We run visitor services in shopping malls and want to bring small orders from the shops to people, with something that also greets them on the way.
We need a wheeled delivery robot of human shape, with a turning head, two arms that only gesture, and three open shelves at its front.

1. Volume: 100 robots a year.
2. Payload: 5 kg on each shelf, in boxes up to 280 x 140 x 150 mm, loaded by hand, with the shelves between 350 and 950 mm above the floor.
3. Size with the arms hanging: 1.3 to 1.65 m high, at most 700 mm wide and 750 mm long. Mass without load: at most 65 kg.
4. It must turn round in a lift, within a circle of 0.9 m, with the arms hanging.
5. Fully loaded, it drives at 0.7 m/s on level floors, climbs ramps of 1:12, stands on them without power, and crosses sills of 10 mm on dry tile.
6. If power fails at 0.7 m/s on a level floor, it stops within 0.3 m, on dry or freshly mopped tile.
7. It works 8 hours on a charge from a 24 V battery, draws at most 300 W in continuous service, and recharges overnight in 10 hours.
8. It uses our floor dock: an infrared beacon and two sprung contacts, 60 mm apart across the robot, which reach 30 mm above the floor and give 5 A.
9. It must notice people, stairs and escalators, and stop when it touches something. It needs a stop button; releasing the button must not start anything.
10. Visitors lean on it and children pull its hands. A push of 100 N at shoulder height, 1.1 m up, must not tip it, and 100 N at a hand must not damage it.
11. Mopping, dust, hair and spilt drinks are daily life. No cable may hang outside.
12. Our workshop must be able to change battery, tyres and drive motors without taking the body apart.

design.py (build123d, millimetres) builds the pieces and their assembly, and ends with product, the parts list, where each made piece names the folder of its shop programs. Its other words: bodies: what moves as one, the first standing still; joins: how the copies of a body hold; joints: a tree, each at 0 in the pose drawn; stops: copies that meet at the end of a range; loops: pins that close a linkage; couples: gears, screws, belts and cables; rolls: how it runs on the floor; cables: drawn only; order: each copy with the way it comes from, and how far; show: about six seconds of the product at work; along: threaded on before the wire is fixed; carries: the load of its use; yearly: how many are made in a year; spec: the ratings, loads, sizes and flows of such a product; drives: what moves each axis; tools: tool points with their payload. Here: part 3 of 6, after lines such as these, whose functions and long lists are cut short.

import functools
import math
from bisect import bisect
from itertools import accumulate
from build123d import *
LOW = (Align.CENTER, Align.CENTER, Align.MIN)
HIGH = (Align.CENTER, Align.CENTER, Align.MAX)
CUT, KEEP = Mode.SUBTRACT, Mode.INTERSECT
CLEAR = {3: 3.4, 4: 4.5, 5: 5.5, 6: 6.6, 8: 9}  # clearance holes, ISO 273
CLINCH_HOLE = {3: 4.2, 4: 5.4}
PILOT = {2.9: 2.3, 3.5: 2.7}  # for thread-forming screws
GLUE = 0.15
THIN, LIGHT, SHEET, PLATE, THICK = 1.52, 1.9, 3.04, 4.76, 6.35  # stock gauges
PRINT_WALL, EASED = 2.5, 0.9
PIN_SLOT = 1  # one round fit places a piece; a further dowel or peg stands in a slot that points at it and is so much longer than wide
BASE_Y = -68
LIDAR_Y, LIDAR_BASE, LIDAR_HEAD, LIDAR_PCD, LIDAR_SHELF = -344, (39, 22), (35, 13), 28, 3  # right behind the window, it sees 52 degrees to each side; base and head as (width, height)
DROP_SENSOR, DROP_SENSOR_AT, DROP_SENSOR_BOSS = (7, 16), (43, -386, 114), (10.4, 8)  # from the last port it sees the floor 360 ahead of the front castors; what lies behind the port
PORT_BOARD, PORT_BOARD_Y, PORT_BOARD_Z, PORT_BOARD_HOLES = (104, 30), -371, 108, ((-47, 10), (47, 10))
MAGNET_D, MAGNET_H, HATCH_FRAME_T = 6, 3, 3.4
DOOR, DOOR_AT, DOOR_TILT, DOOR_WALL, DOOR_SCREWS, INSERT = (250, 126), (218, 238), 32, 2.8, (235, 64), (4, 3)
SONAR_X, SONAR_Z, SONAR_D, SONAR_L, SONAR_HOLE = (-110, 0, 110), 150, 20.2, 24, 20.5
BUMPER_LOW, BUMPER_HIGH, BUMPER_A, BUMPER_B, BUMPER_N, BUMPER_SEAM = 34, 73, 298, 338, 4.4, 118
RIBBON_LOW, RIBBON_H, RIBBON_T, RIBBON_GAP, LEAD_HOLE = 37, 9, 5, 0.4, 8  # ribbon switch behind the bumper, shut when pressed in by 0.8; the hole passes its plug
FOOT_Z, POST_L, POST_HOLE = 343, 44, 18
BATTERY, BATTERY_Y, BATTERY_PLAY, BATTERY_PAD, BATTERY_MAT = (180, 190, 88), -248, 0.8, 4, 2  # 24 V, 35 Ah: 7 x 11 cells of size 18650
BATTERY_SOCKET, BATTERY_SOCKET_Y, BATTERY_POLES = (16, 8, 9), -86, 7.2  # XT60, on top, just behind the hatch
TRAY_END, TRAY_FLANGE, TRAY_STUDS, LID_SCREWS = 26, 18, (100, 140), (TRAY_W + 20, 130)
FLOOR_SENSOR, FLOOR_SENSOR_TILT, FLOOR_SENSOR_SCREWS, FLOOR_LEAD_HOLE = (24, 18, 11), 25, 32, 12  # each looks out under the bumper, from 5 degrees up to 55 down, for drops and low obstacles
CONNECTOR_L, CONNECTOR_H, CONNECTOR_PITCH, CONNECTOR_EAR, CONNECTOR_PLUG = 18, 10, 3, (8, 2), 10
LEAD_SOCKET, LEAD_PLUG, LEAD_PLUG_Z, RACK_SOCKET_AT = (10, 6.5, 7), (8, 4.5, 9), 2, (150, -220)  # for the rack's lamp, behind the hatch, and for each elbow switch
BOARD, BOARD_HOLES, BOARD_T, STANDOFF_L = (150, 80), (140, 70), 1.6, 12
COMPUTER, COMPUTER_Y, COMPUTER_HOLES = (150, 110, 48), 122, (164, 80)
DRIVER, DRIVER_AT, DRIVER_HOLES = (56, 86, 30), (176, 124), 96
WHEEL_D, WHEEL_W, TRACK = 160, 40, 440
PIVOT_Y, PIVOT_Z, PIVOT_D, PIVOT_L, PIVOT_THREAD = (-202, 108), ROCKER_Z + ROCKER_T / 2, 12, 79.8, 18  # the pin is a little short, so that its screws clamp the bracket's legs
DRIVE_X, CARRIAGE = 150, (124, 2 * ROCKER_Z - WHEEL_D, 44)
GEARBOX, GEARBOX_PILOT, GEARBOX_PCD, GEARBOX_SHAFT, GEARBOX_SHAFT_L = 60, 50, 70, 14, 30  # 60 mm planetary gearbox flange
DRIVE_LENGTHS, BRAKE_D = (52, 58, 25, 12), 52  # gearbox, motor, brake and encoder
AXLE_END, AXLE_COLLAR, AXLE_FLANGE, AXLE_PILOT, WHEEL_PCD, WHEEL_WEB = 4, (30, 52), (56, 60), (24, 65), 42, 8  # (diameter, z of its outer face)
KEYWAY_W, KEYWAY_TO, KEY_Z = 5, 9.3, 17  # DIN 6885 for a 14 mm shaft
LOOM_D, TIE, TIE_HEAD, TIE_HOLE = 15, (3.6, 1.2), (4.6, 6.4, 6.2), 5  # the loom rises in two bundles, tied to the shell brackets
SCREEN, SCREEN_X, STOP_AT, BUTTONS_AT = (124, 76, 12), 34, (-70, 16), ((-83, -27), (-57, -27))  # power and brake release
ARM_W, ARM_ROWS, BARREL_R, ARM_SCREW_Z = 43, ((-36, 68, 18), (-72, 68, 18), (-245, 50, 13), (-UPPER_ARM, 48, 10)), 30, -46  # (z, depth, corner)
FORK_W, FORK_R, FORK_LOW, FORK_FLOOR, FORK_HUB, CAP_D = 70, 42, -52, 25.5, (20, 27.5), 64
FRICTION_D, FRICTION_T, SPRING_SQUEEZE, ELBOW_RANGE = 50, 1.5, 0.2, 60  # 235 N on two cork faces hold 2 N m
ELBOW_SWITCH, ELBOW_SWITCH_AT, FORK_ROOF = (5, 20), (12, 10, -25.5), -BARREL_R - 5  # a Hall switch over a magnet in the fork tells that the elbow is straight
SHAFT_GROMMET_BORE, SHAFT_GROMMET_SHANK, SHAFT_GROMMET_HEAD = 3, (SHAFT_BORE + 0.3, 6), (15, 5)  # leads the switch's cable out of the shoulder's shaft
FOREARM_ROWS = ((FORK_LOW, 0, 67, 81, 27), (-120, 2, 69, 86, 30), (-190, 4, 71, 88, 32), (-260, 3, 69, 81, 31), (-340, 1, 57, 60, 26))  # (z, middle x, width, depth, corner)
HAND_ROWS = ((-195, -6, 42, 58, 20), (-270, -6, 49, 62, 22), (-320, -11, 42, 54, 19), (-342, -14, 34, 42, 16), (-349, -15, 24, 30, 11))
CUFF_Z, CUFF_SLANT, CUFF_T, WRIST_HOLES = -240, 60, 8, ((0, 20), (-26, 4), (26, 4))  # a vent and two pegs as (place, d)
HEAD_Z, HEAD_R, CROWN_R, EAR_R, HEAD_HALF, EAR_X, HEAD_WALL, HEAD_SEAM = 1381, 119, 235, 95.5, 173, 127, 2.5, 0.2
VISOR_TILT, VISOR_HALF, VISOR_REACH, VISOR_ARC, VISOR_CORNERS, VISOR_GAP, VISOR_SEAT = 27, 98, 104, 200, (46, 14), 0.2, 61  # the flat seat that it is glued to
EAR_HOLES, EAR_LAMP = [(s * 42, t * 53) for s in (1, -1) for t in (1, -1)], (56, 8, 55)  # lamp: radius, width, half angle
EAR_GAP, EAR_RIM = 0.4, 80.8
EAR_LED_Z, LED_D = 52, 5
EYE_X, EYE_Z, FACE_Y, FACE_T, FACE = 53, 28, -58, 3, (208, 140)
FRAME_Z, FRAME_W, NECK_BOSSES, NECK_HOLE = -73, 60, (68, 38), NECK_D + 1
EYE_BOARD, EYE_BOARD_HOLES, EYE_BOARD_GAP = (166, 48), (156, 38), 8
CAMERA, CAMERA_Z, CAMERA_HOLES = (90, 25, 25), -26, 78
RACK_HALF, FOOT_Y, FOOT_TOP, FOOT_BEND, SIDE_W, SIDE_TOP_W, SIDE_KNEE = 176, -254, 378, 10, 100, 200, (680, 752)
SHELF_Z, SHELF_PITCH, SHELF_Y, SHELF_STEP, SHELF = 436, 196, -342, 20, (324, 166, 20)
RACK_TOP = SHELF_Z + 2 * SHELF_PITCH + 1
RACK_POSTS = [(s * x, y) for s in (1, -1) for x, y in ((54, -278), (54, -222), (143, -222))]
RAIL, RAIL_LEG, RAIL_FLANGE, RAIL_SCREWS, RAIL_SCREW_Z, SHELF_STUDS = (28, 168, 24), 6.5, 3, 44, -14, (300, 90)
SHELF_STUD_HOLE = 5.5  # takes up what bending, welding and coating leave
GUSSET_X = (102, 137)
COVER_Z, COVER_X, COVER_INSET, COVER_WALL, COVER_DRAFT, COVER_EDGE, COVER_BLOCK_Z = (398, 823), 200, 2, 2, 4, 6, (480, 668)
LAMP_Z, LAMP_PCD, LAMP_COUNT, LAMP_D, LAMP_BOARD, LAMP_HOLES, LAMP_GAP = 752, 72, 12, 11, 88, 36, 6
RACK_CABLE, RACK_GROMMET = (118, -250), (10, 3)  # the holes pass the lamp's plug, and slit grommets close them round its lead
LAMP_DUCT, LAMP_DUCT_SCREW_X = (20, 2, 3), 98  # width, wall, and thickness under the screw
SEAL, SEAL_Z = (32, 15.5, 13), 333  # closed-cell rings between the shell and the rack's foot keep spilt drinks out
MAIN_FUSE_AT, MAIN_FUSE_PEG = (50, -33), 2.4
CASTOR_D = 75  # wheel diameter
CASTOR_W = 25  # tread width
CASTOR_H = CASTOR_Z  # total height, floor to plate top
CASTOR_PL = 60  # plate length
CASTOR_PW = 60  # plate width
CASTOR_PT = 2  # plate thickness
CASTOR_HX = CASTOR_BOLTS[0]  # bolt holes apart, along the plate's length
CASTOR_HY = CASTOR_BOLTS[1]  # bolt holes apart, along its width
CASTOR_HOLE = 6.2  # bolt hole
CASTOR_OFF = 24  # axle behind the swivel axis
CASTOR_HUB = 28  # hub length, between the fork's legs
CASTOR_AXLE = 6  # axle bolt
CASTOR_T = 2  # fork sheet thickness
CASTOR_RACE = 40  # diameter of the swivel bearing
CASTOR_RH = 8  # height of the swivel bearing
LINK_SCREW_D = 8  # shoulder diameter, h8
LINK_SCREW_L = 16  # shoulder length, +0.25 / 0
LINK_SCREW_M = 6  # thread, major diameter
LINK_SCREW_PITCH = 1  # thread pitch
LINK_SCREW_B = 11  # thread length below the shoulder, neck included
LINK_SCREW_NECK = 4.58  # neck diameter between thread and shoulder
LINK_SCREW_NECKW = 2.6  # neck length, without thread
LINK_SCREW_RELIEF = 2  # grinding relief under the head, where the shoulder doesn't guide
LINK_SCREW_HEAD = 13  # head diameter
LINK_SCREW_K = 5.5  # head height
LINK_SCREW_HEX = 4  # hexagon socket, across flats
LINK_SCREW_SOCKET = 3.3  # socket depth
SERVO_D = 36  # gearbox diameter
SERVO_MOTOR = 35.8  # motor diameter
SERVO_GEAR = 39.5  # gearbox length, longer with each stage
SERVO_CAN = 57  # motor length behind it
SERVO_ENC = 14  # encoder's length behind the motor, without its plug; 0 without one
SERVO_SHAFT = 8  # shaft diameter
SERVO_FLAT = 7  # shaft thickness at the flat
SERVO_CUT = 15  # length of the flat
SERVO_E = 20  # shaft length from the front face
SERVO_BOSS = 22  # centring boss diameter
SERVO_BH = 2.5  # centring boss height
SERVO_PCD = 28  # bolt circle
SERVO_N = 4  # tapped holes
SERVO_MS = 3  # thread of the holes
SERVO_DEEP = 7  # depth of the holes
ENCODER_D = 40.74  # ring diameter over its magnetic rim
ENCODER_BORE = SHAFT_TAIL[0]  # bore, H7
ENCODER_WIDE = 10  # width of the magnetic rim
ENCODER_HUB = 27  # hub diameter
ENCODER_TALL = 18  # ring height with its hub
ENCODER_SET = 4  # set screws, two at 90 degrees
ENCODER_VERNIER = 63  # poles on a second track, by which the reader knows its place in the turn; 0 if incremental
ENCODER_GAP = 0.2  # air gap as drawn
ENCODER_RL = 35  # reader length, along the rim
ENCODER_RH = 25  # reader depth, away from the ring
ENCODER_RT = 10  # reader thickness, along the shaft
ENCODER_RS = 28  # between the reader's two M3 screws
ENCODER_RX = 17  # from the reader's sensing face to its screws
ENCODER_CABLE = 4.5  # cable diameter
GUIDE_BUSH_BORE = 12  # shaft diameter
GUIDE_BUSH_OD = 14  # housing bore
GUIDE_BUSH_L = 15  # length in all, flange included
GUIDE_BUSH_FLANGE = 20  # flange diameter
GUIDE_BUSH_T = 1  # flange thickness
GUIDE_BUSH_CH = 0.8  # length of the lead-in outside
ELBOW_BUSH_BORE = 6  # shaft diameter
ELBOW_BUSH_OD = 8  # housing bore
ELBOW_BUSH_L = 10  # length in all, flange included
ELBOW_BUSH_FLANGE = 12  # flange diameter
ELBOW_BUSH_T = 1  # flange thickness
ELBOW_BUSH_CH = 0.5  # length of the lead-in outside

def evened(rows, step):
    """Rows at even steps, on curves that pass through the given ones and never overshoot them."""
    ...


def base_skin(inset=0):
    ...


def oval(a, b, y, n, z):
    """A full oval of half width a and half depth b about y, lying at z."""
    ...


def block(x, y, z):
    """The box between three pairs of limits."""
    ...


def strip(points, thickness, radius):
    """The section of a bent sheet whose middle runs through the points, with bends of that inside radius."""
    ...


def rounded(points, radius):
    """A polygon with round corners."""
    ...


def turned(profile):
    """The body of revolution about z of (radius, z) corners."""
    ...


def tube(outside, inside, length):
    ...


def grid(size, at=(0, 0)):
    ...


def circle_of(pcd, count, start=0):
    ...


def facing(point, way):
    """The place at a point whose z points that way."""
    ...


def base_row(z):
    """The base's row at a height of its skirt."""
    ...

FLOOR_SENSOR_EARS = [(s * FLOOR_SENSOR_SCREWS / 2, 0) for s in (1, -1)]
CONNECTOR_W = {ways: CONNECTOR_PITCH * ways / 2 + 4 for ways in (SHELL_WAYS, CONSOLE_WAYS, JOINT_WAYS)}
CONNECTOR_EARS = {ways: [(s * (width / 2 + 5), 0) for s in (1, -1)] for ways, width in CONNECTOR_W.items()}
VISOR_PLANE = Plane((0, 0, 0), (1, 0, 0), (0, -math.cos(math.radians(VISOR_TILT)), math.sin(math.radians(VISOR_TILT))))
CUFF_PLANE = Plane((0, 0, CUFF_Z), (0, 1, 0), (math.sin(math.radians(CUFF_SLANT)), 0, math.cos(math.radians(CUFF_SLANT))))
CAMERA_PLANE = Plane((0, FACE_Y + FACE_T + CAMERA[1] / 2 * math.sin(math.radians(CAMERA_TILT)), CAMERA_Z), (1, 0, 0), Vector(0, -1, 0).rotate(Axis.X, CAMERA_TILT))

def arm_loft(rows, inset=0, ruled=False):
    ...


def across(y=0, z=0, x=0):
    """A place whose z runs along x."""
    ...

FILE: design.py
def make_elbow_fork():
    """About the elbow's axis."""
    inner, out, cap = ARM_W / 2 + FRICTION_T, FORK_W / 2, CAP_D / 2
    _, _, width, depth, corner = FOREARM_ROWS[0]
    (high, wide, _), (low, narrow, _) = ARM_ROWS[-2:]
    flank = [Vector(narrow / 2 + 0.1 + (wide - narrow) / 2 * z / (high - low), z) for z in (0, 60)]  # the knuckle's: the mouth's walls stop on it
    with BuildPart() as fork:
        with BuildSketch(Plane.YZ):
            Circle(FORK_R)
            Rectangle(2 * FORK_R, 60, align=(Align.CENTER, Align.MAX))
        extrude(amount=out, both=True)
        fillet(fork.edges().filter_by(lambda e: abs(abs(e.center().X) - out) < 0.01 and e.center().Z > -59), 6)
        with BuildSketch(Plane.XY.offset(50), Plane.XY.offset(-12)):
            RectangleRounded(FORK_W + 8, 2 * FORK_R + 8, 14)
        with BuildSketch(Plane.XY.offset(FORK_LOW)):
            RectangleRounded(width + 2, depth + 2, corner)
        loft(ruled=True, mode=KEEP)
        with BuildSketch(Plane.XY.offset(FORK_LOW)):
            RectangleRounded(width - 2 * PRINT_WALL - 0.3, depth - 2 * PRINT_WALL - 0.3, corner - PRINT_WALL)
        extrude(amount=-8)
        with BuildSketch(Plane.YZ):
            Circle(BARREL_R + 1.5)
            Polygon(*flank, (-70, 60), *[Vector(-p.X, p.Y).rotate(Axis.Z, ELBOW_RANGE) for p in flank[::-1]], align=None)
        extrude(amount=inner, both=True, mode=CUT)
        with BuildSketch(Plane.XY.offset(FORK_ROOF)):
            RectangleRounded(width - 12, depth - 12, corner - 6)
        extrude(amount=FORK_LOW, mode=CUT)
        with Locations(*[(side * ELBOW_SWITCH_AT[0], side * ELBOW_SWITCH_AT[1], FORK_ROOF) for side in (1, -1)]):  # the magnet's pocket in the right arm, and in the left
            Cylinder(MAGNET_D / 2 + GLUE, MAGNET_H, align=LOW, mode=CUT)
        for side in (1, -1):  # the recess under each cap, with the groove that its bead snaps into
            with Locations(facing((0, 0, 0), (side, 0, 0))):
                add(turned([(0, FORK_HUB[1]), (FORK_HUB[0] / 2, FORK_HUB[1]), (FORK_HUB[0] / 2 + 2, FORK_FLOOR), (cap - 2.4, FORK_FLOOR), (cap - 2.4, FORK_FLOOR + 2.6), (cap - 3, FORK_FLOOR + 2.6), (cap - 3, out - 0.7), (cap + 0.5, out - 0.7), (cap + 0.5, out + 1), (0, out + 1)]), mode=CUT)
        with BuildSketch(Plane.YZ):
            Circle(6.2 / 2)
        extrude(amount=out, both=True, mode=CUT)
    return fork.part


def make_elbow_cap():
    """Four legs with ramps both ways: it goes on with 25 N and comes off with 70."""
    out, cap, foot = FORK_W / 2 - 0.7, CAP_D / 2, FORK_FLOOR + 0.3
    with BuildPart() as lid:
        add(turned([(cap - 4.4, out), (cap - 4.4, foot), (cap - 3.3, foot), (cap - 2.55, foot + 1.5), (cap - 2.55, foot + 1.9), (cap - 3.15, foot + 2.4), (cap - 3.15, out)]))
        add(block((-cap, cap), (-3, 3), (0, out)) + block((-3, 3), (-cap, cap), (0, out)), mode=KEEP)
        add(turned([(0, out + 1.8), (6, out + 1.8), (8, out - 1), (cap - 8, out - 1), (cap - 7, out), (cap, out), (cap, out + 1.2), (cap - 1.5, out + 2), (0, out + 3.2)]))
    return lid.part


def cuff_slab(low, high):
    return CUFF_PLANE * block((-200, 200), (-400, 400), (low, high))


def make_forearm():
    with BuildPart() as forearm:
        add(arm_loft(FOREARM_ROWS))
        add(cuff_slab(0, 300), mode=KEEP)
        add(arm_loft(FOREARM_ROWS, PRINT_WALL), mode=CUT)
        chamfer(forearm.faces().filter_by(CUFF_PLANE).edges(), EASED)
    return forearm.part


def make_cuff():
    """A tray that closes the forearm and carries the hand; z = 0 is its slanted rim."""
    *holes, (far, peg) = WRIST_HOLES
    with BuildPart() as cuff:
        add(CUFF_PLANE.to_local_coords(arm_loft(FOREARM_ROWS, -0.8) & cuff_slab(-CUFF_T, 0)))
        add(CUFF_PLANE.to_local_coords(arm_loft(FOREARM_ROWS, PRINT_WALL) & cuff_slab(PRINT_WALL - CUFF_T, 1)), mode=CUT)
        for along, d in holes:
            with Locations((0, along)):
                Hole(d / 2 + GLUE)
        with BuildSketch():
            with Locations((0, far)):
                SlotCenterToCenter(PIN_SLOT, peg + 2 * GLUE, rotation=90)
        extrude(amount=-CUFF_T, mode=CUT)
    return cuff.part


def make_hand():
    (middle, hole), *pegs = [(CUFF_PLANE.offset(-CUFF_T).location * Pos(0, along), d) for along, d in WRIST_HOLES]
    with BuildPart() as hand:
        add(arm_loft(evened(HAND_ROWS, 12)))
        add(cuff_slab(-300, -CUFF_T), mode=KEEP)
        chamfer(hand.faces().filter_by(CUFF_PLANE).edges(), EASED)
        add(arm_loft(evened(HAND_ROWS, 12), PRINT_WALL) & block((-100, 100), (-100, 100), (HAND_ROWS[-2][0], 0)) & cuff_slab(-300, -CUFF_T - PRINT_WALL), mode=CUT)
        with Locations(middle):
            Cylinder(hole / 2, PRINT_WALL, align=HIGH, mode=CUT)
        for place, d in pegs:
            with Locations(place):
                Cylinder(d / 2, PRINT_WALL, align=LOW)
    return hand.part


# Head

def crown(inset=0):
    """The head's middle, which is one arc turned about x."""
    radius, half = CROWN_R - inset, EAR_X + 15
    end = math.sqrt(radius**2 - half**2) + HEAD_R - CROWN_R
    with BuildPart() as body:
        with BuildSketch(Plane.XY):
            with BuildLine():
                Polyline((-half, end), (-half, 0), (half, 0), (half, end))
                ThreePointArc((half, end), (0, HEAD_R - inset), (-half, end))
            make_face()
        revolve(axis=Axis.X)
    return body.part


def visor_outline(grow=0):
    """Seen along the middle of the visor."""
    half, reach = VISOR_HALF + grow, VISOR_REACH + grow
    end = reach - (VISOR_ARC + grow) + math.sqrt((VISOR_ARC + grow) ** 2 - half**2)
    with BuildSketch() as outline:
        with BuildLine():
            for s in (1, -1):
                ThreePointArc((s * half, s * end), (0, s * reach), (-s * half, s * end))
                Line((-s * half, s * end), (-s * half, -s * end))
        make_face()
        for corners, radius in zip(outline.vertices().group_by(Axis.Y), VISOR_CORNERS):
            fillet([outline.vertices().sort_by_distance(corner)[0] for corner in corners], radius + grow)
    return outline.sketch


def head_half():
    """The front half of the white band."""
    # the seam between the halves, which lets each leave its forming tool
    with BuildPart() as half:
        add(crown())
        add(block((-EAR_X, EAR_X), (-200, -HEAD_SEAM), (-200, 200)), mode=KEEP)
        add(crown(HEAD_WALL), mode=CUT)
        Cylinder(NECK_HOLE / 2, 200, align=HIGH, mode=CUT)
    return half.part


def make_head_front():
    with BuildPart() as front:
        add(head_half())
        extrude(VISOR_PLANE.offset(VISOR_SEAT - GLUE) * visor_outline(VISOR_GAP), 150, dir=VISOR_PLANE.z_dir, mode=CUT)
    return front.part


def make_head_rear():
    return head_half()


def make_head_flange():
    """Glued into each end of a head half; the ear screws clamp it to the frame."""
    with BuildPart() as flange:
        add(crown(HEAD_WALL + GLUE))
        add(block((EAR_X - 12, EAR_X), (-200, -HEAD_SEAM), (-200, 200)), mode=KEEP)
        add(crown(HEAD_WALL + GLUE + 1.8) & block((0, EAR_X - 3), (-200, 200), (-200, 200)), mode=CUT)
        with BuildSketch(Plane.YZ):
            Circle(58)
            with Locations(*EAR_HOLES):
                Circle(CLEAR[3] / 2)
        extrude(amount=EAR_X, mode=CUT)
    return flange.part


def make_visor():
    """z runs out through its middle. Its tint passes the depth camera's infrared light."""
    with BuildPart() as visor:
        add(crown())
        extrude(Pos(0, 0, VISOR_SEAT) * visor_outline(), 150, dir=(0, 0, 1), mode=KEEP)
        add(crown(HEAD_WALL), mode=CUT)
    return visor.part


def ear_lamp_prism(grow=0):
    radius, width, angle = EAR_LAMP
    with BuildSketch(Plane.YZ.offset(EAR_X)) as outline:
        SlotArc(Edge.make_circle(radius, start_angle=90 - angle, end_angle=90 + angle), width + 2 * grow)
    return Solid.extrude(outline.sketch.face(), (60, 0, 0))


def ear_ball(inset=0):
    return across(x=HEAD_HALF - EAR_R) * Solid.make_sphere(EAR_R - inset)


def make_ear_cap():
    with BuildPart() as cap:
        with Locations(across(x=EAR_X + EAR_GAP)):
            Cylinder(EAR_RIM, EAR_R, align=LOW)
        add(ear_ball(PRINT_WALL), mode=CUT)
        with Locations(*[across(y, z, EAR_X) for y, z in EAR_HOLES]):
            Cylinder(5, 40, align=LOW)
            Cylinder(CLEAR[3] / 2, 40, align=LOW, mode=CUT)
            with Locations((0, 0, 3)):
                Cylinder(3.2, 40, align=LOW, mode=CUT)
        add(ear_ball(), mode=KEEP)
        add(ear_lamp_prism(GLUE), mode=CUT)
    return cap.part


def make_ear_lens():
    with BuildPart() as lens:
        add(ear_lamp_prism() & ear_ball())
        add(ear_lamp_prism(2) & ear_ball(PRINT_WALL + GLUE))
        add(ear_ball(PRINT_WALL + 1.8), mode=CUT)
    return lens.part


def make_head_frame():
    x, low = EAR_X - 3 - SHEET / 2, FRAME_Z + SHEET / 2
    with BuildPart() as frame:
        extrude(Plane.XZ * strip([(x, 70), (x, low), (-x, low), (-x, 70)], SHEET, SHEET), 60, both=True)
        with BuildSketch(Plane.YZ):
            RectangleRounded(102, 124, 10)
            with Locations((0, FRAME_Z)):
                Rectangle(FRAME_W, 40)
            RectangleRounded(62, 84, 16, mode=CUT)
            with Locations(*EAR_HOLES):
                Circle(CLINCH_HOLE[3] / 2, mode=CUT)
            with Locations((0, EAR_LED_Z)):
                Circle(LED_D / 2 + 0.1, mode=CUT)
        extrude(amount=EAR_X, both=True, mode=KEEP)
        with Locations((0, 0, FRAME_Z)):
            Hole(14)
            with GridLocations(*NECK_BOSSES, 2, 2):
                Hole(CLEAR[3] / 2 + 0.3)
    return frame.part


def heart(grow=0):
    with BuildSketch() as outline:
        with BuildLine():
            Polyline((0, -20), (20, -2), (16, 17), (0, 13), (-16, 17), (-20, -2), close=True)
        make_face()
        fillet(outline.vertices().filter_by(lambda v: abs(v.X) > 1), 9)
        fillet(outline.vertices().filter_by(lambda v: abs(v.X) < 0.01), 3)
        if grow:
            offset(amount=grow)
    return outline.sketch


def make_face_plate():
    """Black, behind the visor; it carries the eyes and the camera."""
    foot, back = FRAME_Z + SHEET, FACE_Y + FACE_T
    with BuildPart() as plate:
        with BuildSketch(Plane.XZ.offset(-back)):
            RectangleRounded(FACE[0], -2 * foot, 40)
            with Locations((EYE_X, EYE_Z), (-EYE_X, EYE_Z)):
                add(heart(GLUE), mode=CUT)
        extrude(amount=FACE_T)
        top, low = (CAMERA_PLANE.from_local_coords((0, side * CAMERA[1] / 2)) for side in (1, -1))
        with BuildSketch(Plane.YZ):  # the camera's slanted seat
            Polygon((back, top.Z), (back, low.Z), (low.Y, low.Z), align=None)
        extrude(amount=CAMERA[0] / 2, both=True)
        with BuildSketch(CAMERA_PLANE):
            SlotOverall(CAMERA_HOLES - 12, 18)
        extrude(amount=12, mode=CUT)
        with Locations(CAMERA_PLANE.offset(FACE_T + 6)), GridLocations(CAMERA_HOLES, 0, 2, 1):
            CounterBoreHole(CLEAR[3] / 2, 3.3, 6, FACE_T + 6)
        add(block((-52, 52), (back, FRAME_W / 2), (foot, foot + 3)))
        for side in (1, -1):
            with BuildSketch(Plane.YZ.offset(side * 50.5)):
                Polygon((back, foot), (0, foot), (back, -5), align=None)
            extrude(amount=1.5, both=True)
        with Locations((0, 0, foot + 3)):
            Hole(14, 3)
            with GridLocations(*NECK_BOSSES, 2, 2):
                Hole(CLEAR[3] / 2 + 0.3, 3)
        with Locations(*[facing((x, back, z), (0, 1, 0)) for x, z in grid(EYE_BOARD_HOLES, (0, EYE_Z))]):
            Cylinder(3.5, EYE_BOARD_GAP, align=LOW)
            with Locations((0, 0, -1)):
                Cylinder(PILOT[2.9] / 2, EYE_BOARD_GAP + 1, align=LOW, mode=CUT)
        with Locations(facing((0, back, EYE_Z + 2), (0, 1, 0))):
            Cylinder(3.5, EYE_BOARD_GAP - 0.1, align=LOW)  # backs the board where its plug is pushed on
    return plate.part


def make_eye_lens():
    with BuildPart() as lens:
        extrude(heart(), FACE_T, dir=(0, 0, 1))
    return lens.part


# Rack

def rack_y(z):
    """The middle of the rack's sides, which lean back as the shelves step."""
    return FOOT_Y + (z - FOOT_TOP) * SHELF_STEP / SHELF_PITCH


def side_corners(low, high, inset=0):
    rows = ((low, SIDE_W), (SIDE_KNEE[0], SIDE_W), (SIDE_KNEE[1], SIDE_TOP_W), (high, SIDE_TOP_W))
    return [*((rack_y(z) + w / 2 - inset, z) for z, w in rows), *((rack_y(z) - w / 2 + inset, z) for z, w in rows[::-1])]


def shelf_middles():
    """The middle of each shelf's rim."""
    return [(SHELF_Y + RAIL[1] / 2 + k * SHELF_STEP, SHELF_Z + k * SHELF_PITCH) for k in range(3)]


def rail_screws():
    return [(y + t * RAIL_SCREWS / 2, z + RAIL_SCREW_Z) for y, z in shelf_middles() for t in (1, -1)]


def make_rack_side():
    """Flat: x is the robot's y, and y its z."""
    with BuildPart() as side:
        with BuildSketch() as outline:
            Polygon(*side_corners(FOOT_TOP, RACK_TOP), align=None)
            fillet(outline.vertices().filter_by(lambda v: FOOT_TOP + 1 < v.Y < RACK_TOP - 1), 40)
            fillet(outline.vertices().group_by(Axis.Y)[-1], 8)
            with Locations((RACK_CABLE[1], COVER_Z[0] + 7)):
                Circle(RACK_GROMMET[0] / 2, mode=CUT)  # the lamp's lead passes here into its cover
            add(rounded([(rack_y(z) + s * half, z) for s, rows in ((1, ((692, 26), (756, 70), (798, 70))), (-1, ((798, 70), (756, 70), (692, 26)))) for z, half in rows], 10), mode=CUT)
            with Locations(*rail_screws(), *[(rack_y(z), z) for z in COVER_BLOCK_Z]):
                Circle(CLEAR[4] / 2, mode=CUT)
        extrude(amount=THICK)
    return side.part


def make_rack_foot():
    x, top = RACK_HALF - THICK / 2, FOOT_TOP - FOOT_Z
    with BuildPart() as foot:
        extrude(Plane.XZ * strip([(x, top), (x, THICK / 2), (-x, THICK / 2), (-x, top)], THICK, FOOT_BEND), SIDE_W / 2, both=True)
        with Locations(*[(x, y - FOOT_Y) for x, y in RACK_POSTS]):
            Hole(CLEAR[6] / 2)
        with Locations((RACK_CABLE[0], RACK_CABLE[1] - FOOT_Y)):
            Hole(RACK_GROMMET[0] / 2)
        with Locations((LAMP_DUCT_SCREW_X, RACK_CABLE[1] - FOOT_Y)):
            Hole(4 / 2)
    return foot.part


def make_rack_gusset():
    """Flat: x across the robot, y up from the foot's floor."""
    inner, top = RACK_HALF - THICK, FOOT_TOP - FOOT_Z - THICK
    with BuildPart() as gusset:
        with BuildSketch() as outline:
            Polygon((GUSSET_X[0], 0), (inner, 0), (inner, top), (GUSSET_X[1], top), (GUSSET_X[0], 2), align=None)
            fillet(outline.vertices().sort_by_distance((inner, 0))[0], FOOT_BEND + 0.5)
        extrude(amount=THICK)
    return gusset.part


def make_seal_ring():
    return tube(*SEAL)


def make_lamp_duct():
    """Covers the lamp's lead between the rack's foot, on which it stands, and the right side; it is open to both."""
    (width, wall, sole), inner, outer, top = LAMP_DUCT, RACK_CABLE[0] - 10, RACK_HALF - THICK - 0.2, COVER_Z[0] + 14 - FOOT_Z - THICK
    with BuildPart() as duct:
        with BuildSketch(Plane.XZ):  # one corner is cut off, clear of the foot's bend
            Polygon((inner, 0), (outer - FOOT_BEND, 0), (outer, FOOT_BEND), (outer, top), (inner, top), align=None)
        extrude(amount=width / 2, both=True)
        add(block((inner + wall, outer + 1), (wall - width / 2, width / 2 - wall), (-1, top - wall)), mode=CUT)
        add(block((LAMP_DUCT_SCREW_X - 7, inner + wall), (-width / 2, width / 2), (0, sole)))
        with Locations((LAMP_DUCT_SCREW_X, 0, 0)):
            Cylinder(CLEAR[4] / 2, 3 * sole, mode=CUT)
    return duct.part


def rail_section():
    """x inward from the rack's side, y up from the shelf's rim."""
    width, _, height = RAIL
    return [(0, 1), (0, 1 - height), (width, 1 - height), (width, 1 - height + RAIL_FLANGE), (RAIL_LEG, 1 - height + RAIL_FLANGE), (RAIL_LEG, 1)]


def make_shelf_rail():
    with BuildPart() as rail:
        with BuildSketch(Plane.XZ):
            Polygon(*rail_section(), align=None)
        extrude(amount=RAIL[1] / 2, both=True)
        with Locations(*[across(t * RAIL_SCREWS / 2, RAIL_SCREW_Z) for t in (1, -1)]):
            Cylinder(4 / 2, RAIL_LEG, align=LOW, mode=CUT)
        with Locations((RACK_HALF - THICK - SHELF_STUDS[0] / 2, 0)), GridLocations(0, SHELF_STUDS[1], 1, 2):
            Hole(SHELF_STUD_HOLE / 2)
    return rail.part


def make_shelf():
    t, (width, depth, height) = LIGHT, SHELF
    with BuildPart() as shelf:
        for plane, span, length in ((Plane.XZ, width / 2 - t / 2, depth / 2 - 2 * t - 1), (Plane.YZ, depth / 2 - t / 2, width / 2 - 2 * t)):
            extrude(plane * strip([(span, height), (span, t / 2), (-span, t / 2), (-span, height)], t, t), length, both=True)
        with GridLocations(*SHELF_STUDS, 2, 2):
            Hole(4 / 2)
    return shelf.part


def cover_body(inset=0, below=0):
    """A rack cover's outside or what lies inset inside it, flat as the rack's side is, from below its rim."""
    slope, depth = math.tan(math.radians(COVER_DRAFT)), COVER_X - RACK_HALF - 0.2
    with BuildPart() as body:
        with BuildSketch(Plane.XY.offset(-below)) as outline:
            Polygon(*side_corners(*COVER_Z, COVER_INSET), align=None)
            fillet(outline.vertices().filter_by(lambda v: COVER_Z[0] + 1 < v.Y < COVER_Z[1] - 1), 40)
            fillet(outline.vertices().filter_by(lambda v: any(abs(v.Y - z) < 0.01 for z in COVER_Z) and any(abs(v.X - y) < 0.01 for y, _ in side_corners(*COVER_Z, COVER_INSET))), 11)
            if inset or below:
                offset(amount=below * slope - inset, kind=Kind.INTERSECTION)
        extrude(amount=depth + below - inset, taper=COVER_DRAFT)
        fillet(body.faces().sort_by(Axis.Z)[-1].edges(), COVER_EDGE - inset)
    return body.part


def lamp_holes():
    return [(rack_y(LAMP_Z) + x, LAMP_Z + y) for x, y in circle_of(LAMP_PCD, LAMP_COUNT)]


def plain_cover():
    with BuildPart() as cover:
        add(cover_body())
        add(cover_body(COVER_WALL, 1), mode=CUT)
    return cover.part


def make_lamp_cover():
    with BuildPart() as cover:
        add(plain_cover())
        with Locations(*lamp_holes()):
            Hole(LAMP_D / 2)
    return cover.part


def make_plain_cover():
    with BuildPart() as cover:
        add(mirror(plain_cover(), Plane.YZ, mode=Mode.PRIVATE))
    return cover.part


def make_cover_block():
    with BuildPart() as boss:
        depth = COVER_X - RACK_HALF - COVER_WALL - 0.05
        Cylinder(5, depth, align=LOW)
        with Locations((0, 0, depth)):
            Cylinder(14, 2, align=HIGH)
        Cylinder(PILOT[3.5] / 2, 14, align=LOW, mode=CUT)
    return boss.part


def make_lamp_lens():
    """z = 0 is its face against the cover."""
    with BuildPart() as lens:
        Cylinder(LAMP_BOARD / 2 + 1, 1.6, align=HIGH)
        with PolarLocations(LAMP_PCD / 2, LAMP_COUNT):
            Cylinder(LAMP_D / 2 - 0.2, COVER_WALL + 0.3, align=LOW)
        with GridLocations(LAMP_HOLES, 0, 2, 1):
            Cylinder(3.5, LAMP_GAP + 4, align=HIGH)
            with Locations((0, 0, -1.2)):
                Cylinder(PILOT[2.9] / 2, 10, align=HIGH, mode=CUT)
    return lens.part


# Circuit boards

def board(size, holes):
    with BuildPart() as bare:
        with BuildSketch():
            RectangleRounded(*size, 3) if isinstance(size, tuple) else Circle(size / 2)
            with Locations(*holes):
                Circle(3.2 / 2, mode=CUT)
        extrude(amount=BOARD_T)
    return bare.part


def make_power_board():
    with BuildPart() as power:
        add(board(BOARD, grid(BOARD_HOLES)))
        with Locations(MAIN_FUSE_AT):
            Hole(MAIN_FUSE_PEG / 2)
    return power.part


def make_control_board():
    return board(BOARD, grid(BOARD_HOLES))


def make_port_board():
    return board(PORT_BOARD, PORT_BOARD_HOLES)


def make_eye_board():
    return board(EYE_BOARD, grid(EYE_BOARD_HOLES))


def make_lamp_board():
    return board(LAMP_BOARD, circle_of(LAMP_HOLES, 2))


# Bought: screws, nuts and bearings

def socket_screw(d, length, head_d, head_h, key, button):
    with BuildPart() as screw:
        if button:
            add(turned([(0, 0), (head_d / 2, 0), (head_d / 2, 0.15 * head_h), (0.42 * head_d, 0.55 * head_h), (0.22 * head_d, head_h), (0, head_h)]))
        else:
            Cylinder(head_d / 2, head_h, align=LOW)
        Cylinder(d / 2, length, align=HIGH)
        with BuildSketch(Plane.XY.offset(head_h)):
            RegularPolygon(key / 2, 6, major_radius=False)
        extrude(amount=-0.55 * head_h, mode=CUT)
    return screw.part


def cap_screw(d, length):
    """ISO 4762"""
    return socket_screw(d, length, {3: 5.5, 4: 7, 5: 8.5, 6: 10, 8: 13}[d], d, {3: 2.5, 4: 3, 5: 4, 6: 5, 8: 6}[d], False)


def button_screw(d, length):
    """ISO 7380"""
    return socket_screw(d, length, {3: 5.7, 4: 7.6, 5: 9.5, 6: 10.5}[d], 0.55 * d, {3: 2, 4: 2.5, 5: 3, 6: 4}[d], True)


def tapping_screw(d, length):
    head, height = 0.95 * d, 0.83 * d
    with BuildPart() as screw:
        add(turned([(0, -length), (0.1 * d, -length), (d / 2, 0.8 * d - length), (d / 2, 0), (head, 0), (head, 0.55 * height), (0.65 * head, height), (0, height)]))
        with Locations((0, 0, height)), PolarLocations(0, 2, angular_range=180):
            Box(0.9 * d, 0.2 * d, height, mode=CUT)
    return screw.part


def set_screw(d, length):
    """ISO 4026"""
    with BuildPart() as screw:
        add(turned([(0, 0), (d / 2, 0), (d / 2, 0.12 * d - length), (0.38 * d, -length), (0, -length)]))
        with BuildSketch():
            RegularPolygon(d / 4, 6, major_radius=False)
        extrude(amount=-d / 2, mode=CUT)
    return screw.part


def nut(d, flats, height, collar=0):
    with BuildPart() as body:
        with BuildSketch():
            RegularPolygon(flats / 2, 6, major_radius=False)
        extrude(amount=height)
        if collar:
            Cylinder(0.47 * flats, height + collar, align=LOW)
        Hole(d / 2)
    return body.part


def clinch_nut(d):
    body, height = {3: (6.3, 1.5), 4: (7.9, 2)}[d]
    return turned([(d / 2, -0.9), (CLINCH_HOLE[d] / 2, -0.9), (CLINCH_HOLE[d] / 2, 0), (body / 2, 0), (body / 2, height), (d / 2, height)])


def insert():
    d, length = INSERT
    return turned([(3 / 2, -length), (d / 2, -length), (d / 2, 0), (3 / 2, 0)])


def pin(d, length):
    return turned([(0, 0), (0.4 * d, 0), (d / 2, 0.1 * d), (d / 2, length - 0.1 * d), (0.4 * d, length), (0, length)])


def stud(length, d=4):
    return turned([(0, 0), (d / 2, 0), (d / 2, length - 0.5), (d / 2 - 0.45, length), (0, length)])


def inner_ring(bearing):
    bore, outside, width = bearing
    return tube(bore + 0.32 * (outside - bore), bore, width)


def outer_ring(bearing):
    bore, outside, width = bearing
    seal, race = (bore + 0.32 * (outside - bore) + 0.1) / 2, (outside - 0.3 * (outside - bore)) / 2
    return turned([(seal, 0.3), (race, 0.3), (race, 0), (outside / 2, 0), (outside / 2, width), (race, width), (race, width - 0.3), (seal, width - 0.3)])


# Bought: units, by their outsides

def make_magnet():
    return turned([(0, 0), (MAGNET_D / 2, 0), (MAGNET_D / 2, MAGNET_H), (0, MAGNET_H)])


def make_pivot_pin():
    with BuildPart() as shaft:
        Cylinder(PIVOT_D / 2 - 0.02, PIVOT_L)
        chamfer(shaft.edges().filter_by(GeomType.CIRCLE), 0.5)
        with Locations((0, 0, PIVOT_L / 2), (0, 0, -PIVOT_L / 2)):
            Cylinder(6 / 2, 2 * PIVOT_THREAD, mode=CUT)
    return shaft.part


def make_link_screw_screw():
    down = (Align.CENTER, Align.CENTER, Align.MAX)
    with BuildPart() as screw:
        with Locations((0, 0, LINK_SCREW_L + LINK_SCREW_K)):
            Cylinder(LINK_SCREW_HEAD / 2, LINK_SCREW_K, align=down)
        chamfer(screw.edges().group_by(Axis.Z)[-1], 0.04 * LINK_SCREW_HEAD)
        with BuildSketch(Plane.XY.offset(LINK_SCREW_L + LINK_SCREW_K)):
            RegularPolygon(LINK_SCREW_HEX / 2, 6, major_radius=False)
        extrude(amount=-LINK_SCREW_SOCKET, mode=Mode.SUBTRACT)
        with Locations((0, 0, LINK_SCREW_L)):
            Cylinder(0.47 * LINK_SCREW_D, LINK_SCREW_RELIEF, align=down)
        with Locations((0, 0, LINK_SCREW_L - LINK_SCREW_RELIEF)):
            Cylinder(LINK_SCREW_D / 2, LINK_SCREW_L - LINK_SCREW_RELIEF, align=down)  # the ground shoulder
        chamfer(screw.edges().group_by(Axis.Z)[0], 0.03 * LINK_SCREW_D)
        Cylinder(LINK_SCREW_NECK / 2, LINK_SCREW_NECKW, align=down)
        with Locations((0, 0, -LINK_SCREW_NECKW)):
            Cylinder(LINK_SCREW_M / 2, LINK_SCREW_B - LINK_SCREW_NECKW, align=down)  # the thread, at its major diameter
        chamfer(screw.edges().group_by(Axis.Z)[0], 0.6 * LINK_SCREW_PITCH)
    return screw.part


def make_drive_motor():
    gearbox, motor, brake, encoder = DRIVE_LENGTHS
    with BuildPart() as unit:
        with BuildSketch():
            RectangleRounded(GEARBOX, GEARBOX, 3)
        extrude(amount=-14)
        Cylinder(GEARBOX / 2 - 0.5, gearbox, align=HIGH)
        with BuildSketch(Plane.XY.offset(-gearbox)):
            RectangleRounded(57, 57, 8)
        extrude(amount=-motor)
        Cylinder(BRAKE_D / 2, gearbox + motor + brake, align=HIGH)
        Cylinder(22, gearbox + motor + brake + encoder, align=HIGH)
        Cylinder(GEARBOX_PILOT / 2 - 0.02, 3, align=LOW)
        with Locations((0, 57 / 2, -gearbox - motor + 16)):
            Box(20, 16, 20)  # plug of phases, Hall sensors and encoder
        with Locations((0, BRAKE_D / 2, -gearbox - motor - brake / 2)):
            Box(10, 16, 8)  # plug of the brake
        with PolarLocations(GEARBOX_PCD / 2, 4, 45):
            Cylinder(5 / 2, 24, mode=CUT)
        Cylinder(GEARBOX_SHAFT / 2 + 0.1, 20, mode=CUT)
        with Locations((0, 0, -8.5)):
            Cylinder(10.1, 3.2, mode=CUT)
    return unit.part


def make_drive_shaft():
    with BuildPart() as shaft:
        with Locations((0, 0, -10)):
            add(pin(GEARBOX_SHAFT - 0.02, GEARBOX_SHAFT_L + 10))
            Cylinder(10, 3, align=LOW)  # its collar in the gearbox
        with BuildSketch(Plane.YZ.offset(GEARBOX_SHAFT / 2 - 3)):
            with Locations((0, KEY_Z)):
                SlotOverall(20, KEYWAY_W, rotation=90)
        extrude(amount=5, mode=CUT)
    return shaft.part


def make_wheel_hub():
    """In the drive unit's coordinates."""
    inner, web, rim = TRACK / 2 - WHEEL_W / 2 - DRIVE_X, AXLE_FLANGE[1], WHEEL_D / 2 - 12
    with BuildPart() as hub:
        add(turned([(AXLE_PILOT[0] / 2 + 0.03, web), (rim - 5, web), (rim - 4, inner), (rim, inner), (rim, inner + WHEEL_W), (rim - 4, inner + WHEEL_W), (rim - 5, web + WHEEL_WEB), (AXLE_PILOT[0] / 2 + 0.03, web + WHEEL_WEB)]))
        with PolarLocations(WHEEL_PCD / 2, 4, 45):
            Hole(CLEAR[5] / 2)
        with PolarLocations(46, 6):
            Hole(12)
    return hub.part


def make_tyre():
    with BuildPart() as tyre:
        with Locations((0, 0, TRACK / 2 - WHEEL_W / 2 - DRIVE_X)):
            add(tube(WHEEL_D, WHEEL_D - 24, WHEEL_W))
        fillet(tyre.edges().filter_by(GeomType.CIRCLE).group_by(SortBy.RADIUS)[-1], 6)
    return tyre.part


def make_battery():
    with BuildPart() as pack:
        Box(*BATTERY, align=LOW)
        fillet(pack.edges(), 5)
        with Locations((0, BATTERY_SOCKET_Y, BATTERY[2])):
            Box(*BATTERY_SOCKET, align=LOW)
        with Locations((0, 0, BATTERY[2])), GridLocations(0, LID_SCREWS[1] + 16, 1, 2):  # lifting straps, before and behind the lid's pad
            Box(BATTERY[0] - 30, 14, 3, align=LOW)
            Box(BATTERY[0] - 50, 14, 1.8, align=LOW, mode=CUT)
    return pack.part


def cased(size, flange, holes):
    """A case with cooling ribs on a flange."""
    with BuildPart() as case:
        with BuildSketch():
            RectangleRounded(*flange, 3)
            with Locations(*holes):
                Circle(CLEAR[4] / 2, mode=CUT)
        extrude(amount=2)
        Box(*size, align=LOW)
        with Locations((0, 0, size[2])), GridLocations(9, 0, size[0] // 9 - 1, 1):
            Box(5, size[1], 10, mode=CUT)
    return case.part


def make_computer():
    return cased(COMPUTER, (COMPUTER_HOLES[0] + 12, COMPUTER[1]), grid(COMPUTER_HOLES))


def make_motor_driver():
    return cased(DRIVER, (DRIVER[0], DRIVER_HOLES + 10), [(0, DRIVER_HOLES / 2), (0, -DRIVER_HOLES / 2)])


def make_lidar():
    """It stands on z = 0; the beam leaves from the middle of its head."""
    with BuildPart() as lidar:
        with BuildSketch():
            RectangleRounded(LIDAR_BASE[0], LIDAR_BASE[0], 4)
        extrude(amount=LIDAR_BASE[1])
        Cylinder(LIDAR_HEAD[0] / 2, LIDAR_BASE[1] + LIDAR_HEAD[1], align=LOW)
        with PolarLocations(LIDAR_PCD / 2, 3, -90):
            Cylinder(3 / 2, 16, mode=CUT)
    return lidar.part


def make_drop_sensor():
    """z = 0 is its window."""
    return pin(*DROP_SENSOR)


def grommet(size, t):
    """z = 0 is the underside of its plate."""
    r, bore = size[0] / 2, size[1] / 2
    return turned([(bore, -1.5), (r - 0.2, -1.5), (r + 0.6, -0.3), (r + 0.6, 0), (r, 0), (r, t), (r + 1.5, t), (r + 1, t + 1.5), (bore, t + 1.5)])


def make_shaft_grommet():
    """z = 0 is the underside of its head."""
    bore, (shank, length), (head, height) = SHAFT_GROMMET_BORE / 2, SHAFT_GROMMET_SHANK, SHAFT_GROMMET_HEAD
    with BuildPart() as slit:
        add(turned([(bore, -length), (shank / 2 - 0.6, -length), (shank / 2, 1.5 - length), (shank / 2, 0), (head / 2, 0), (head / 2, height - 1), (head / 2 - 1, height), (bore + 1, height), (bore, height - 1)]))
        Box(head, 0.1, 3 * length, align=(Align.MIN, Align.CENTER, Align.CENTER), mode=CUT)
    return slit.part


def make_cable_grommet():
    with BuildPart() as slit:
        add(grommet(RACK_GROMMET, THICK))
        Box(RACK_GROMMET[0], 0.1, 3 * THICK, align=(Align.MIN, Align.CENTER, Align.CENTER), mode=CUT)
    return slit.part


def connector_nose(ways, play=0):
    """The part of the plug that is in the socket; one bevelled edge keys it."""
    width, length, height = CONNECTOR_W[ways], CONNECTOR_L, CONNECTOR_H
    mouth = length - CONNECTOR_EAR[0] / 2
    with BuildPart() as nose:
        add(block((1.5 - width / 2 - play, width / 2 - 1.5 + play), (mouth - 8 - play, mouth), (1.5 - play, height - 1.5 + play)))
        chamfer(nose.edges().filter_by(Axis.Y).group_by(Axis.Z)[-1].sort_by(Axis.X)[-1], 2)
    return nose.part


def connector_socket(ways):
    """z = 0 is its foot, and the plug comes from +y."""
    width, length, height, (ear, t) = CONNECTOR_W[ways], CONNECTOR_L, CONNECTOR_H, CONNECTOR_EAR
    with BuildPart() as socket:
        with BuildSketch():
            SlotCenterPoint((0, 0), CONNECTOR_EARS[ways][0], ear)
            with Locations(*CONNECTOR_EARS[ways]):
                Circle(CLEAR[3] / 2, mode=CUT)
        extrude(amount=t)
        add(block((-width / 2, width / 2), (-ear / 2, length - ear / 2), (0, height)))
        add(connector_nose(ways, 0.05), mode=CUT)
    return socket.part

def connector_plug(ways):
    width, length, height = CONNECTOR_W[ways], CONNECTOR_L, CONNECTOR_H
    mouth = length - CONNECTOR_EAR[0] / 2
    with BuildPart() as plug:
        add(connector_nose(ways))
        add(block((1 - width / 2, width / 2 - 1), (mouth, mouth + CONNECTOR_PLUG), (0.5, height)))
        add(block((-3, 3), (mouth - 6, mouth + CONNECTOR_PLUG - 2), (height, height + 2)))  # latch
    return plug.part


def lead_plug(play=0):
    """As it sits in its socket; one bevelled edge keys it."""
    with BuildPart() as plug:
        with Locations((0, 0, LEAD_PLUG_Z)):
            Box(LEAD_PLUG[0] + 2 * play, LEAD_PLUG[1] + 2 * play, LEAD_PLUG[2], align=LOW)
        chamfer(plug.edges().filter_by(Axis.Z).group_by(Axis.Y)[-1].sort_by(Axis.X)[-1], 1.5)
    return plug.part


def make_lead_socket():
    """z = 0 is its self-adhesive foot, and the plug comes from above."""
    with BuildPart() as socket:
        Box(*LEAD_SOCKET, align=LOW)
        add(lead_plug(0.05), mode=CUT)
    return socket.part


def make_floor_sensor():
    """It hangs from z = 0 and looks toward -y."""
    width, depth, height = FLOOR_SENSOR
    brow, chin = Vector(-depth / 2, -2), Vector(-depth / 2 + (height - 2) * math.tan(math.radians(FLOOR_SENSOR_TILT)), -height)
    with BuildPart() as sensor:
        with BuildSketch(Plane.YZ):
            Polygon((-depth / 2, 0), brow, chin, (depth / 2, -height), (depth / 2, 0), align=None)
        extrude(amount=width / 2, both=True)
        with BuildSketch():
            SlotOverall(FLOOR_SENSOR_SCREWS + 8, 8)
            with Locations(*FLOOR_SENSOR_EARS):
                Circle(CLEAR[3] / 2, mode=CUT)
        extrude(amount=-2)
        with Locations(facing(Plane.YZ.from_local_coords((brow + chin) / 2), Vector(0, -1, 0).rotate(Axis.X, FLOOR_SENSOR_TILT))):
            Cylinder(3, 1, mode=CUT)  # window
    return sensor.part


def make_elbow_switch():
    """z = 0 is its sensing face."""
    return pin(*ELBOW_SWITCH)


def make_cable_tie():
    """Drawn shut round a bundle on the z axis and through a shell bracket."""
    (width, t), back = TIE, LOOM_D / 2 + SHEET
    with BuildPart() as tie:
        with BuildSketch():
            for grow, mode in ((t, Mode.ADD), (0, CUT)):
                with BuildSketch(mode=mode):
                    Circle(LOOM_D / 2 + grow)
                    Rectangle(back + grow, LOOM_D + 2 * grow, align=(Align.MIN, Align.CENTER))
        extrude(amount=width / 2, both=True)
        with Locations((back, 0, 0)):
            Box(*TIE_HEAD, align=(Align.MIN, Align.CENTER, Align.CENTER))
    return tie.part


def make_led():
    with BuildPart() as led:
        Cylinder(LED_D / 2, 8.6, align=LOW)
        fillet(led.edges().sort_by(Axis.Z)[-1], 2.4)
        Cylinder(LED_D / 2 + 0.4, 1, align=LOW)
        Box(3, 0.5, 4, align=HIGH)
    return led.part


def make_sonar():
    return turned([(0, 0), (SONAR_D / 2 - 1, 0), (SONAR_D / 2, -1), (SONAR_D / 2, 4 - SONAR_L), (4, 4 - SONAR_L), (4, -SONAR_L), (0, -SONAR_L)])


def make_dock_receiver():
    """In the sonars' case, with an eye for each of the dock's two beams."""
    with BuildPart() as receiver:
        add(make_sonar())
        with GridLocations(8, 0, 2, 1):
            Hole(2.5, 3)
    return receiver.part


def make_ribbon_switch():
    with BuildPart() as ribbon:
        extrude(oval(*(v + RIBBON_T for v in base_row(RIBBON_LOW)[1:3]), BASE_Y, BUMPER_N, RIBBON_LOW), RIBBON_H, dir=(0, 0, 1))
        add(block((-400, 400), (-500, BASE_Y - 10), (0, 100)), mode=KEEP)
        add(base_skin(-0.1), mode=CUT)
    return ribbon.part


def make_camera():
    with BuildPart() as camera:
        with BuildSketch():
            SlotOverall(CAMERA[0], CAMERA[1])
        extrude(amount=-CAMERA[2])
        with GridLocations(CAMERA_HOLES, 0, 2, 1):
            Hole(3 / 2, 7)
        with GridLocations(17, 0, 4, 1):
            Hole(4.5, 1)
    return camera.part


def make_screen():
    with BuildPart() as screen:
        Box(*SCREEN, align=HIGH)
        fillet(screen.edges().filter_by(Axis.Z), 3)
    return screen.part


def make_castor_plate():
    with BuildPart() as plate:
        with Locations((0, 0, -CASTOR_PT / 2)):
            Box(CASTOR_PL, CASTOR_PW, CASTOR_PT)
        fillet(plate.edges().filter_by(Axis.Z), 2.5 * CASTOR_PT)
        with GridLocations(CASTOR_HX, CASTOR_HY, 2, 2):
            Hole(CASTOR_HOLE / 2)
        with Locations((0, 0, -CASTOR_PT)):  # upper ball race
            Cone(0.36 * CASTOR_RACE, 0.46 * CASTOR_RACE, 0.45 * CASTOR_RH, rotation=(180, 0, 0), align=(Align.CENTER, Align.CENTER, Align.MIN))
        floor = CASTOR_PT + CASTOR_RH + CASTOR_T
        with Locations((0, 0, -floor / 2 - 0.2)):  # king pin, riveted under the fork
            Cylinder(CASTOR_AXLE / 2 + 1, floor + 0.4 - CASTOR_PT)
        with Locations((0, 0, -floor - 0.2)):
            Cone(0.8 * CASTOR_AXLE + 1, 0.6 * CASTOR_AXLE, 0.3 * CASTOR_AXLE, rotation=(180, 0, 0), align=(Align.CENTER, Align.CENTER, Align.MIN))
        Cylinder(0.8 * CASTOR_AXLE, CASTOR_PT, mode=Mode.SUBTRACT)  # the pin's head lies sunk in the plate
    return plate.part


def make_castor_fork():
    top, axle = -CASTOR_PT - CASTOR_RH, CASTOR_D / 2 - CASTOR_H
    with BuildPart() as fork:
        with BuildSketch(Plane.YZ):  # bent sheet: a crown and two legs
            with Locations((0, top - CASTOR_H)):
                RectangleRounded(CASTOR_HUB + 2 * CASTOR_T, 2 * CASTOR_H, 2.5 * CASTOR_T)
                RectangleRounded(CASTOR_HUB, 2 * CASTOR_H - 2 * CASTOR_T, 1.5 * CASTOR_T, mode=Mode.SUBTRACT)
        extrude(amount=2 * CASTOR_D, both=True)
        with BuildSketch(Plane.XZ):  # outline from the side
            with Locations((-CASTOR_OFF, axle)):
                Circle(1.3 * CASTOR_AXLE)
            with Locations((0, top - CASTOR_RH / 2)):
                Rectangle(CASTOR_RACE, CASTOR_RH)
            make_hull()
        extrude(amount=CASTOR_D, both=True, mode=Mode.INTERSECT)
        with Locations((0, 0, top)):  # lower ball race
            Cone(CASTOR_RACE / 2, 0.46 * CASTOR_RACE, 0.5 * CASTOR_RH, align=(Align.CENTER, Align.CENTER, Align.MIN))
        with Locations((0, 0, top)):
            Cylinder(CASTOR_AXLE / 2 + 1.1, 3 * CASTOR_RH, mode=Mode.SUBTRACT)
        with Locations(Location((-CASTOR_OFF, 0, axle), (90, 0, 0))):
            Cylinder(CASTOR_AXLE / 2, CASTOR_HUB + 2 * CASTOR_T + 1.6 * CASTOR_AXLE)
        for side in (-1, 1):  # bolt head and nut
            with BuildSketch(Plane((-CASTOR_OFF, side * (CASTOR_HUB / 2 + CASTOR_T), axle), (1, 0, 0), (0, side, 0))):
                RegularPolygon(0.8 * CASTOR_AXLE, 6, major_radius=False)
            extrude(amount=0.65 * CASTOR_AXLE)
    return fork.part


def make_castor_wheel():
    with BuildPart() as wheel:
        with Locations(Location((-CASTOR_OFF, 0, CASTOR_D / 2 - CASTOR_H), (90, 0, 0))):
            Cylinder(CASTOR_D / 2, CASTOR_W)
        fillet(wheel.edges().filter_by(GeomType.CIRCLE), 0.16 * CASTOR_W)
        for side in (-1, 1):
            with Locations(Location((-CASTOR_OFF, side * CASTOR_W / 2, CASTOR_D / 2 - CASTOR_H), (90, 0, 0))):
                Cylinder(0.38 * CASTOR_D, 0.06 * CASTOR_W, mode=Mode.SUBTRACT)  # the rim lies in from the tread
                Cylinder(0.33 * CASTOR_D, 0.6 * CASTOR_W, mode=Mode.SUBTRACT)
        with Locations(Location((-CASTOR_OFF, 0, CASTOR_D / 2 - CASTOR_H), (90, 0, 0))):
            Cylinder(0.9 * CASTOR_AXLE + 2, CASTOR_HUB - 0.4)
            Cylinder(CASTOR_AXLE / 2 + 0.1, 2 * CASTOR_HUB, mode=Mode.SUBTRACT)
    return wheel.part


def make_servo_gearbox():
    with BuildPart() as box:
        with Locations((0, 0, -SERVO_GEAR / 2)):
            Cylinder(SERVO_D / 2, SERVO_GEAR)
        chamfer(box.edges(), 0.4)
        with BuildSketch(Plane.XY.offset(-SERVO_DEEP - 1), Plane.XY.offset(2 - SERVO_GEAR)):
            Circle(SERVO_D / 2)
            Circle(SERVO_D / 2 - 0.4, mode=Mode.SUBTRACT)
        extrude(amount=0.5, mode=Mode.SUBTRACT)  # joints of front cover, ring gear and motor flange
        with Locations((0, 0, SERVO_BH / 2)):
            Cylinder(SERVO_BOSS / 2, SERVO_BH)
        with PolarLocations(SERVO_PCD / 2, SERVO_N, 45):
            Cylinder(SERVO_MS / 2, 2 * SERVO_DEEP, mode=Mode.SUBTRACT)
        Cylinder(SERVO_SHAFT / 2 + 0.1, 2 * SERVO_DEEP, mode=Mode.SUBTRACT)
    return box.part


def make_servo_motor():
    end = -SERVO_GEAR - SERVO_CAN
    with BuildPart() as motor:
        with Locations((0, 0, end + SERVO_CAN / 2)):
            Cylinder(SERVO_MOTOR / 2, SERVO_CAN)
        fillet(motor.edges().group_by(Axis.Z)[0], SERVO_MOTOR * 0.03)
        with Locations((0, 0, end + SERVO_CAN * 0.45)):
            Cylinder(SERVO_MOTOR / 2 + 0.08, SERVO_CAN * 0.6)  # flux ring rolled round the can
        if SERVO_ENC:
            with Locations((0, 0, end - SERVO_ENC / 2)):
                Cylinder(SERVO_MOTOR * 0.45, SERVO_ENC)  # encoder under its cap
            with Locations((0, -SERVO_MOTOR * 0.2, end - SERVO_ENC - 2)):
                Box(15, 5, 5)  # six-way plug
            with Locations((0, -SERVO_MOTOR * 0.2, end - SERVO_ENC - 3)):
                Box(13, 3.6, 4, mode=Mode.SUBTRACT)
        else:
            with Locations((0, 0, end - 1)):
                Cylinder(SERVO_MOTOR * 0.16, 2)  # rear bearing
            with Locations((SERVO_MOTOR * 0.33, 0, end - 2.5), (-SERVO_MOTOR * 0.33, 0, end - 2.5)):
                Box(0.5, SERVO_MOTOR * 0.09, 7)  # terminals
    return motor.part


def make_servo_shaft():
    with BuildPart() as shaft:
        with Locations((0, 0, (SERVO_E - SERVO_DEEP) / 2)):
            Cylinder(SERVO_SHAFT / 2, SERVO_E + SERVO_DEEP)
        chamfer(shaft.edges().group_by(Axis.Z)[-1], 0.4)
        with Locations((SERVO_FLAT, 0, SERVO_E - SERVO_CUT / 2)):
            Box(SERVO_SHAFT, SERVO_SHAFT, SERVO_CUT, mode=Mode.SUBTRACT)  # the flat
    return shaft.part


def make_encoder_reader():
    face = ENCODER_D / 2 + ENCODER_GAP
    with BuildPart() as reader:
        with Locations((face, 0, 0)):
            Box(ENCODER_RH, ENCODER_RL, ENCODER_RT, align=(Align.MIN, Align.CENTER, Align.MIN))
        fillet(reader.edges().filter_by(Axis.Z), 1.5)
        chamfer(reader.faces().sort_by(Axis.Z)[-1].edges(), 0.5)
        for wide, deep in ((3.4, ENCODER_RT), (5.8, 3.2)):  # slots for M3 socket heads, to set the air gap
            with BuildSketch(Plane.XY.offset(ENCODER_RT)):
                with Locations((face + ENCODER_RX, -ENCODER_RS / 2), (face + ENCODER_RX, ENCODER_RS / 2)):
                    SlotCenterToCenter(2, wide)
            extrude(amount=-deep, mode=Mode.SUBTRACT)
        with Locations(Location((face + ENCODER_RH, 0, ENCODER_RT / 2), (0, 90, 0))):
            Cylinder(ENCODER_CABLE / 2 + 1.2, 4, align=(Align.CENTER, Align.CENTER, Align.MIN))  # the cable's sleeve
        with Locations((face + 4, 0, ENCODER_RT)):
            Cylinder(1, 0.6, mode=Mode.SUBTRACT)  # marks the sensing point
    return reader.part


def make_encoder_ring():
    up = (Align.CENTER, Align.CENTER, Align.MIN)
    with BuildPart() as ring:
        Cylinder(ENCODER_D / 2, ENCODER_WIDE, align=up)
        for z in (0, ENCODER_WIDE - 0.4):  # the edges of the magnetic rim, 1.5 mm thick
            with BuildSketch(Plane.XY.offset(z)):
                Circle(ENCODER_D / 2 - 1.5)
                Circle(ENCODER_D / 2 - 1.8, mode=Mode.SUBTRACT)
            extrude(amount=0.4, mode=Mode.SUBTRACT)
        if ENCODER_VERNIER:
            with BuildSketch(Plane.XY.offset(ENCODER_WIDE / 2 - 0.15)):  # parts the two tracks
                Circle(ENCODER_D / 2 + 1)
                Circle(ENCODER_D / 2 - 0.2, mode=Mode.SUBTRACT)
            extrude(amount=0.3, mode=Mode.SUBTRACT)
        Cylinder(ENCODER_HUB / 2, ENCODER_TALL, align=up)
        chamfer(ring.edges().group_by(Axis.Z)[-1], 0.5)
        Cylinder(ENCODER_BORE / 2, ENCODER_TALL, align=up, mode=Mode.SUBTRACT)
        for turn in (0, 90):
            with Locations(Location((0, 0, ENCODER_WIDE + 4), (-turn, 90 - turn, 0))):
                Cylinder(ENCODER_SET / 2, ENCODER_HUB, align=up, mode=Mode.SUBTRACT)
    return ring.part


def make_guide_bush_bush():
    with BuildPart() as bush:
        with Locations((0, 0, GUIDE_BUSH_T - GUIDE_BUSH_L)):
            Cylinder(GUIDE_BUSH_OD / 2, GUIDE_BUSH_L, align=(Align.CENTER, Align.CENTER, Align.MIN))
        chamfer(bush.edges().filter_by(GeomType.CIRCLE).sort_by(Axis.Z)[0], GUIDE_BUSH_CH, GUIDE_BUSH_CH * math.tan(math.radians(30)), reference=bush.faces().filter_by(GeomType.CYLINDER)[0])
        Cylinder(GUIDE_BUSH_FLANGE / 2, GUIDE_BUSH_T, align=(Align.CENTER, Align.CENTER, Align.MIN))
        Cylinder(GUIDE_BUSH_BORE / 2, 3 * GUIDE_BUSH_L, mode=Mode.SUBTRACT)
        rims = bush.edges().filter_by(GeomType.CIRCLE)
        chamfer(rims.group_by(Axis.Z)[-1].sort_by(SortBy.RADIUS)[0], 0.3 * GUIDE_BUSH_T)
        fillet(rims.group_by(Axis.Z)[-1].sort_by(SortBy.RADIUS)[-1], 0.2 * GUIDE_BUSH_T)
    return bush.part


def make_elbow_bush_bush():
    with BuildPart() as bush:
        with Locations((0, 0, ELBOW_BUSH_T - ELBOW_BUSH_L)):
            Cylinder(ELBOW_BUSH_OD / 2, ELBOW_BUSH_L, align=(Align.CENTER, Align.CENTER, Align.MIN))
        chamfer(bush.edges().filter_by(GeomType.CIRCLE).sort_by(Axis.Z)[0], ELBOW_BUSH_CH, ELBOW_BUSH_CH * math.tan(math.radians(30)), reference=bush.faces().filter_by(GeomType.CYLINDER)[0])
        Cylinder(ELBOW_BUSH_FLANGE / 2, ELBOW_BUSH_T, align=(Align.CENTER, Align.CENTER, Align.MIN))
        Cylinder(ELBOW_BUSH_BORE / 2, 3 * ELBOW_BUSH_L, mode=Mode.SUBTRACT)
        rims = bush.edges().filter_by(GeomType.CIRCLE)
        chamfer(rims.group_by(Axis.Z)[-1].sort_by(SortBy.RADIUS)[0], 0.3 * ELBOW_BUSH_T)
        fillet(rims.group_by(Axis.Z)[-1].sort_by(SortBy.RADIUS)[-1], 0.2 * ELBOW_BUSH_T)
    return bush.part
